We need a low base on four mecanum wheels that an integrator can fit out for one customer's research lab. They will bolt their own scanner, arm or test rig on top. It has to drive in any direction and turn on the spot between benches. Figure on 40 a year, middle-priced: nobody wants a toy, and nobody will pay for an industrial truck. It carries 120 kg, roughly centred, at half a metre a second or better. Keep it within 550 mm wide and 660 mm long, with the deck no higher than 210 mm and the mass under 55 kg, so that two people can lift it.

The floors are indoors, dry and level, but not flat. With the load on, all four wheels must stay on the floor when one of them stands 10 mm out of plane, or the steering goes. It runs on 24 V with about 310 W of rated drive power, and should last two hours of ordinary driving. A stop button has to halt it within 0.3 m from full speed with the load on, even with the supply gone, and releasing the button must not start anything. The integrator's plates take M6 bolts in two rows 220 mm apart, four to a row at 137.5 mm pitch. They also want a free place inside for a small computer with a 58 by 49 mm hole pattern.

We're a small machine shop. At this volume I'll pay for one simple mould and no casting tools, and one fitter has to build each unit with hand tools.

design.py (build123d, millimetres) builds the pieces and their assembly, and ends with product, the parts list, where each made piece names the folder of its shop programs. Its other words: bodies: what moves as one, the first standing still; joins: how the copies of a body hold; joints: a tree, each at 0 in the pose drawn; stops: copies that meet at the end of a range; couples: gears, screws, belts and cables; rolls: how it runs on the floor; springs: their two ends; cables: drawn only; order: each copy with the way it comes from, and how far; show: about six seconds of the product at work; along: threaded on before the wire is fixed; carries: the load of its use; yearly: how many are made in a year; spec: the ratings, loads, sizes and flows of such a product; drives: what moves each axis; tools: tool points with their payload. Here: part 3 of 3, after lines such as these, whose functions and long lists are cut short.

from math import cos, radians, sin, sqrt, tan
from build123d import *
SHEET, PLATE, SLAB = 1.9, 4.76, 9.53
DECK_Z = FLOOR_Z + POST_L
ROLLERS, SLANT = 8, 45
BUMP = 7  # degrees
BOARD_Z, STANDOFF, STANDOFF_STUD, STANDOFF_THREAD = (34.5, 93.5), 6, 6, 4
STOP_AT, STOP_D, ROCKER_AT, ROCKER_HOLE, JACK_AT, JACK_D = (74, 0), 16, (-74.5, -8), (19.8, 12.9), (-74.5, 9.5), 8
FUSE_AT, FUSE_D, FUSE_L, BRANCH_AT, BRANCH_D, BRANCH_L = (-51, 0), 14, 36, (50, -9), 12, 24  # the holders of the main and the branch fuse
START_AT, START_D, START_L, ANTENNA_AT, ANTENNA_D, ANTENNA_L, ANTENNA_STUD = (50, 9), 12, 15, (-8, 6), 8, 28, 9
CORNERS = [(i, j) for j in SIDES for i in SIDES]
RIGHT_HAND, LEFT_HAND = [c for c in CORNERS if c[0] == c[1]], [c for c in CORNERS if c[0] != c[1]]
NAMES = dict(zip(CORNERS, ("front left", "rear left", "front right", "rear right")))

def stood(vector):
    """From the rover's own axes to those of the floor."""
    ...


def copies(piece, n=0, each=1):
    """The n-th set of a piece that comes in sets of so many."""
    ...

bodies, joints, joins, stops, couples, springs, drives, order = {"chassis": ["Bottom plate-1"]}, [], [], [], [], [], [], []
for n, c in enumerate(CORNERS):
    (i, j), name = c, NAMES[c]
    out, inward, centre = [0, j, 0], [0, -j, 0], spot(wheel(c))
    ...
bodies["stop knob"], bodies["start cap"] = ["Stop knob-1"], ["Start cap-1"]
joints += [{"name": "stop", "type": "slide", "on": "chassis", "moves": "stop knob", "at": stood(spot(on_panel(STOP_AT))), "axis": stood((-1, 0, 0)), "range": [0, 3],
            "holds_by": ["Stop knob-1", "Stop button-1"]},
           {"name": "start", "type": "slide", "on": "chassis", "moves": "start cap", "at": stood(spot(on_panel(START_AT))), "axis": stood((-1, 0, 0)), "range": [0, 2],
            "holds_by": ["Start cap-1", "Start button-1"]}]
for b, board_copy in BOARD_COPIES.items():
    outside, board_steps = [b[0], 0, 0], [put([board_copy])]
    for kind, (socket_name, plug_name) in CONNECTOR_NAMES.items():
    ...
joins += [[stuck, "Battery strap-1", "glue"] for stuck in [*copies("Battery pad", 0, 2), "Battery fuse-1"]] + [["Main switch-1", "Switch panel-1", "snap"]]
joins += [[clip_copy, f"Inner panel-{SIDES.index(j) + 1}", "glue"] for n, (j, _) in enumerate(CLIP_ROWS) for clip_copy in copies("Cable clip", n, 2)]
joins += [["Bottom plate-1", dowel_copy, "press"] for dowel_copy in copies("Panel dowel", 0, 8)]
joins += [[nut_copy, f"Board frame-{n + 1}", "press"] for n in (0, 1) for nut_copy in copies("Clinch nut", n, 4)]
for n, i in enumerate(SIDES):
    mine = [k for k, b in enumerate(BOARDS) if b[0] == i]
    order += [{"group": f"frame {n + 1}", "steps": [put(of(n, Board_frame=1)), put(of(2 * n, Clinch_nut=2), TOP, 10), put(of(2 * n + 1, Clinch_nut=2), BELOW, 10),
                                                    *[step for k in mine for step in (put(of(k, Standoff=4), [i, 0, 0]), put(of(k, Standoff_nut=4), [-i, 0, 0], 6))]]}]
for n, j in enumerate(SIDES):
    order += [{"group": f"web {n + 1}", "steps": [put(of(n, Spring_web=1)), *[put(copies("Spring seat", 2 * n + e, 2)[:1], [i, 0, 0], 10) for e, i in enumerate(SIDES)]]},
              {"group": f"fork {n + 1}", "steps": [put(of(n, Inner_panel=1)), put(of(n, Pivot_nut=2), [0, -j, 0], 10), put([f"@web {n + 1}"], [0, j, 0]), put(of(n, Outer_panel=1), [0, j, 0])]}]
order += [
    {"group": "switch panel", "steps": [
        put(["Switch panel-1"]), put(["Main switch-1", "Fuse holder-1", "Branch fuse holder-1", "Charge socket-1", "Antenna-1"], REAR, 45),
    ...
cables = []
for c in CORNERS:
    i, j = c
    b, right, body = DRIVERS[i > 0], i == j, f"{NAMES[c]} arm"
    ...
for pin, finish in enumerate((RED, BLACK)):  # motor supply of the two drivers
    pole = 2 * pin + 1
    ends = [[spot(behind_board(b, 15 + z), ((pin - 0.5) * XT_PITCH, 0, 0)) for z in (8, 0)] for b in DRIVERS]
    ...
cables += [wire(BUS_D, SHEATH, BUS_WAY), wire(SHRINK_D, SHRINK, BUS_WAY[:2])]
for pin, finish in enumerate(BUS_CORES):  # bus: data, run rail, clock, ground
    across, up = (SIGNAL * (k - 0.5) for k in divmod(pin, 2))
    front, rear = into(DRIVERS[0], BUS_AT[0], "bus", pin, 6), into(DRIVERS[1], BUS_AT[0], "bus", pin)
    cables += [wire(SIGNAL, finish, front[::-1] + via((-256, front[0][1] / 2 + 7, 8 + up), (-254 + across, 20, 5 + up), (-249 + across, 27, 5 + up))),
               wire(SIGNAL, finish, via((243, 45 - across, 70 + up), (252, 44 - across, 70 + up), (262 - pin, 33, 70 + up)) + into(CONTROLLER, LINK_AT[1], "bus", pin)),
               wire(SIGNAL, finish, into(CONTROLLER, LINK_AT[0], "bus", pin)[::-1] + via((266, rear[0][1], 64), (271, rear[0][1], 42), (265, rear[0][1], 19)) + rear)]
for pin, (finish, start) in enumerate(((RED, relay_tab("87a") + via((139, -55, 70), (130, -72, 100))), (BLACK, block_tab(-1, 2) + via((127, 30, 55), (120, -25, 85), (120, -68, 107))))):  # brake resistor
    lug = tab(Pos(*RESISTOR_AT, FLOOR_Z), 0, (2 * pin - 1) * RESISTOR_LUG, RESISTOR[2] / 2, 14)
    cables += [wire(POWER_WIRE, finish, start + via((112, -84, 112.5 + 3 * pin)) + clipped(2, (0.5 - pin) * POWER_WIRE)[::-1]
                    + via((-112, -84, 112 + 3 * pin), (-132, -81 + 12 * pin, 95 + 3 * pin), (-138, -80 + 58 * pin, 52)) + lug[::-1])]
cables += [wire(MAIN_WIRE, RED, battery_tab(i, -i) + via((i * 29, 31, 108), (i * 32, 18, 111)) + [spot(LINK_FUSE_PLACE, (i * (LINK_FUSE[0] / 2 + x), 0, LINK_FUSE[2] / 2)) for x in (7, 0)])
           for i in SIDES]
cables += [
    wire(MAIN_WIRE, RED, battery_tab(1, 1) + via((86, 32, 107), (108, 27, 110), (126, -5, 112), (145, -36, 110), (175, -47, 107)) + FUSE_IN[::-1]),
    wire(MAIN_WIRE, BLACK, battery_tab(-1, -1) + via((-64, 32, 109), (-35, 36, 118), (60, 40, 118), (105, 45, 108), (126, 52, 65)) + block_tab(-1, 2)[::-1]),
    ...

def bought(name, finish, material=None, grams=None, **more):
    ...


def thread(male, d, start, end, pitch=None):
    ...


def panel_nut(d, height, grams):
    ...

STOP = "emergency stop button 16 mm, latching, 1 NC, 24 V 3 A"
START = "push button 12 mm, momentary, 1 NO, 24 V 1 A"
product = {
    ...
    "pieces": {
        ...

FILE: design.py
        "Plug six": bought("crimp plug JST VH 6-pin 10 A", "white plastic", "PA6", 2.2),
        "Power socket": bought("board connector XT30 15 A", "yellow plastic", "PA6", 1),
        "Power plug": bought("cable plug XT30 15 A", "yellow plastic", "PA6", 1),
        "Standoff": bought(f"hexagon standoff M2.5 x {STANDOFF}, male and female", "brass", "brass", 0.9,
                           threads=[thread(True, 2.5, (0, 0, 0), (0, 0, -STANDOFF_STUD)), thread(False, 2.5, (0, 0, STANDOFF), (0, 0, STANDOFF - STANDOFF_THREAD))]),
        "Slot nut": bought("T-slot nut M4 for 6 mm slot", "zinc steel", "steel", 2.5, threads=[thread(False, 4, (0, 0, -0.4), (0, 0, -5.4))]),
        "Cable clip": bought("self-adhesive cable clip 16 x 16 for 5.5 mm", "black plastic", "PA6", 0.7),
        "Battery": bought("sealed lead-acid battery 12 V 12 Ah, 151 x 98 x 95", "black plastic", "ABS", 3700),
        "Battery fuse": bought("self-adhesive in-line holder with blade fuse 30 A", "black plastic", "PA6", 12),
        "Contactor": bought("changeover power relay 40 A, coil 24 V 1.8 W, flange mount", "black plastic", "PA6", 40),
        "Brake resistor": bought("aluminium-clad resistor 0.68 ohm 50 W", "aluminium", "aluminium", 32),
        "Terminal block": bought("barrier terminal block 4-way 30 A, ways bridged in pairs", "black plastic", "PA6", 45),
        "Main switch": bought("SWITCH rocker", "black plastic"),
        "Stop button": bought(STOP, "black plastic", "PA6", 12, threads=[thread(True, STOP_D, (0, 0, 0), (0, 0, -10), 1)]),
        "Stop knob": bought(STOP, "red plastic", "PA6", 5),
        "Stop nut": panel_nut(STOP_D, 3, 2.6),
        "Start button": bought(START, "black plastic", "PA6", 4, threads=[thread(True, START_D, (0, 0, 0), (0, 0, -10), 1)]),
        "Start cap": bought(START, "green plastic", "PA6", 0.5),
        "Start nut": panel_nut(START_D, 3, 1.3),
        "Antenna": bought("panel stub antenna 2.4 GHz with U.FL lead", "black plastic", "ABS", 6, threads=[thread(True, ANTENNA_D, (0, 0, 0), (0, 0, -ANTENNA_STUD), 1)]),
        "Fuse holder": bought("panel fuse holder 6.3 x 32 with slow fuse 20 A", "black plastic", "bakelite", 15, threads=[thread(True, FUSE_D, (0, 0, 0), (0, 0, -10), 1)]),
        "Fuse nut": panel_nut(FUSE_D, 3, 2.2),
        "Branch fuse holder": bought("panel fuse holder 5 x 20 with slow fuse 3.15 A", "black plastic", "bakelite", 7, threads=[thread(True, BRANCH_D, (0, 0, 0), (0, 0, -10), 1)]),
        "Branch fuse nut": panel_nut(BRANCH_D, 3, 1.3),
        "Charge socket": bought("insulated panel DC socket 5.5 x 2.1, 5 A", "black plastic", "PA6", 2, threads=[thread(True, JACK_D, (0, 0, 0), (0, 0, -8), 1)]),
    },
    "bodies": bodies,
    "joins": joins,
    "joints": joints,
    "stops": stops,
    "couples": couples,
    "springs": springs,
    "drives": drives,
    "tools": [{"on": "Deck-1", "at": [0, 0, DECK_Z + PLATE], "payload_kg": 120}],
    "carries": [{"on": ["Deck-1"], "newtons": 1180}],
    # With the diagonals turning against each other it also travels sideways, and with left against right it spins
    "rolls": {"along": stood((1, 0, 0)), "wheels": [[f"{NAMES[c]} wheel", *copies("Roller tread", n, ROLLERS)] for n, c in enumerate(CORNERS)]},
    # Rails. Battery, 24 V 12 Ah: two 12 V blocks in series, AWG 12, with a 30 A fuse in the lead between them, then the 20 A main fuse. The box is joined to neither pole.
    # Branch, 24 V: AWG 14 from the main fuse to the 3.15 A fuse, which guards the AWG 20 leads of the logic rail and of the charge socket (29 V, 2.4 A).
    # Motor rail, 24 V, 13 A rated and 24 A for seconds: main fuse, contactor 87 to 30, terminal block, an AWG 14 pair and XT30 plug to each driver board (12 A peak).
    # Each driver has its own fuse and suppressor, and charges its capacitors through 4.7 ohm, so that the contactor makes 11 A.
    # Logic rail, 24 V 0.4 A: branch fuse, main switch, controller. Each board makes its own 5 V and 3.3 V. The controller's radio has its antenna outside the switch panel.
    # Run rail, 24 V 0.2 A: from the logic rail through the stop button and then the start button, which a relay on the controller bridges until the stop is pressed or the
    # supply fails. It feeds the contactor's coil (75 mA, switched by the controller) and, in the bus cables with I2C data and clock, the drivers' logic.
    # Stop: the contactor drops and, welded or not, the drivers lose their logic, their gates and their commands. Releasing the stop starts nothing; the start button must be
    # pressed, and the controller, which reads the run rail, closes the contactor only once the drivers report a dead motor rail and the command is zero.
    # Braking: the dropped contactor lays the 0.68 ohm resistor across the motor rail (30 to 87a, AWG 14), and the motors feed it through the bridges' diodes, with no supply:
    # 4 A a motor from top speed, and a laden stop within 0.2 m. It is made for level floors and has no holding brakes: on 10 degrees it creeps, laden, at 0.3 m/s.
    # Motors: front left and right on the two bridges of driver 1, rear on driver 2, each by a red and a black AWG 18 lead; the gate drivers chop at 6 A.
    # Encoders: four AWG 26 leads each (5 V, A, B, ground) to the timer inputs of the same driver. There is no fan.
    "cables": cables,
    "order": order,
    "show": [
        {"move": {"roll": -400}, "seconds": 1.5},
        {"move": {"roll": 0}, "seconds": 1.5},
        *[{"move": {**{f"{NAMES[c]} arm": BUMP - 1 if c in lifted else 0 for c in CORNERS},
                    **{f"{NAMES[c]} roller {k + 1}": 360 for c in lifted for k in range(ROLLERS)}}, "seconds": 1} for lifted in (RIGHT_HAND, LEFT_HAND, [])],
    ],
    "spec": {"size": [497, 593, 203], "volts": 24, "watts": 310,
             "grams": 48000},
}
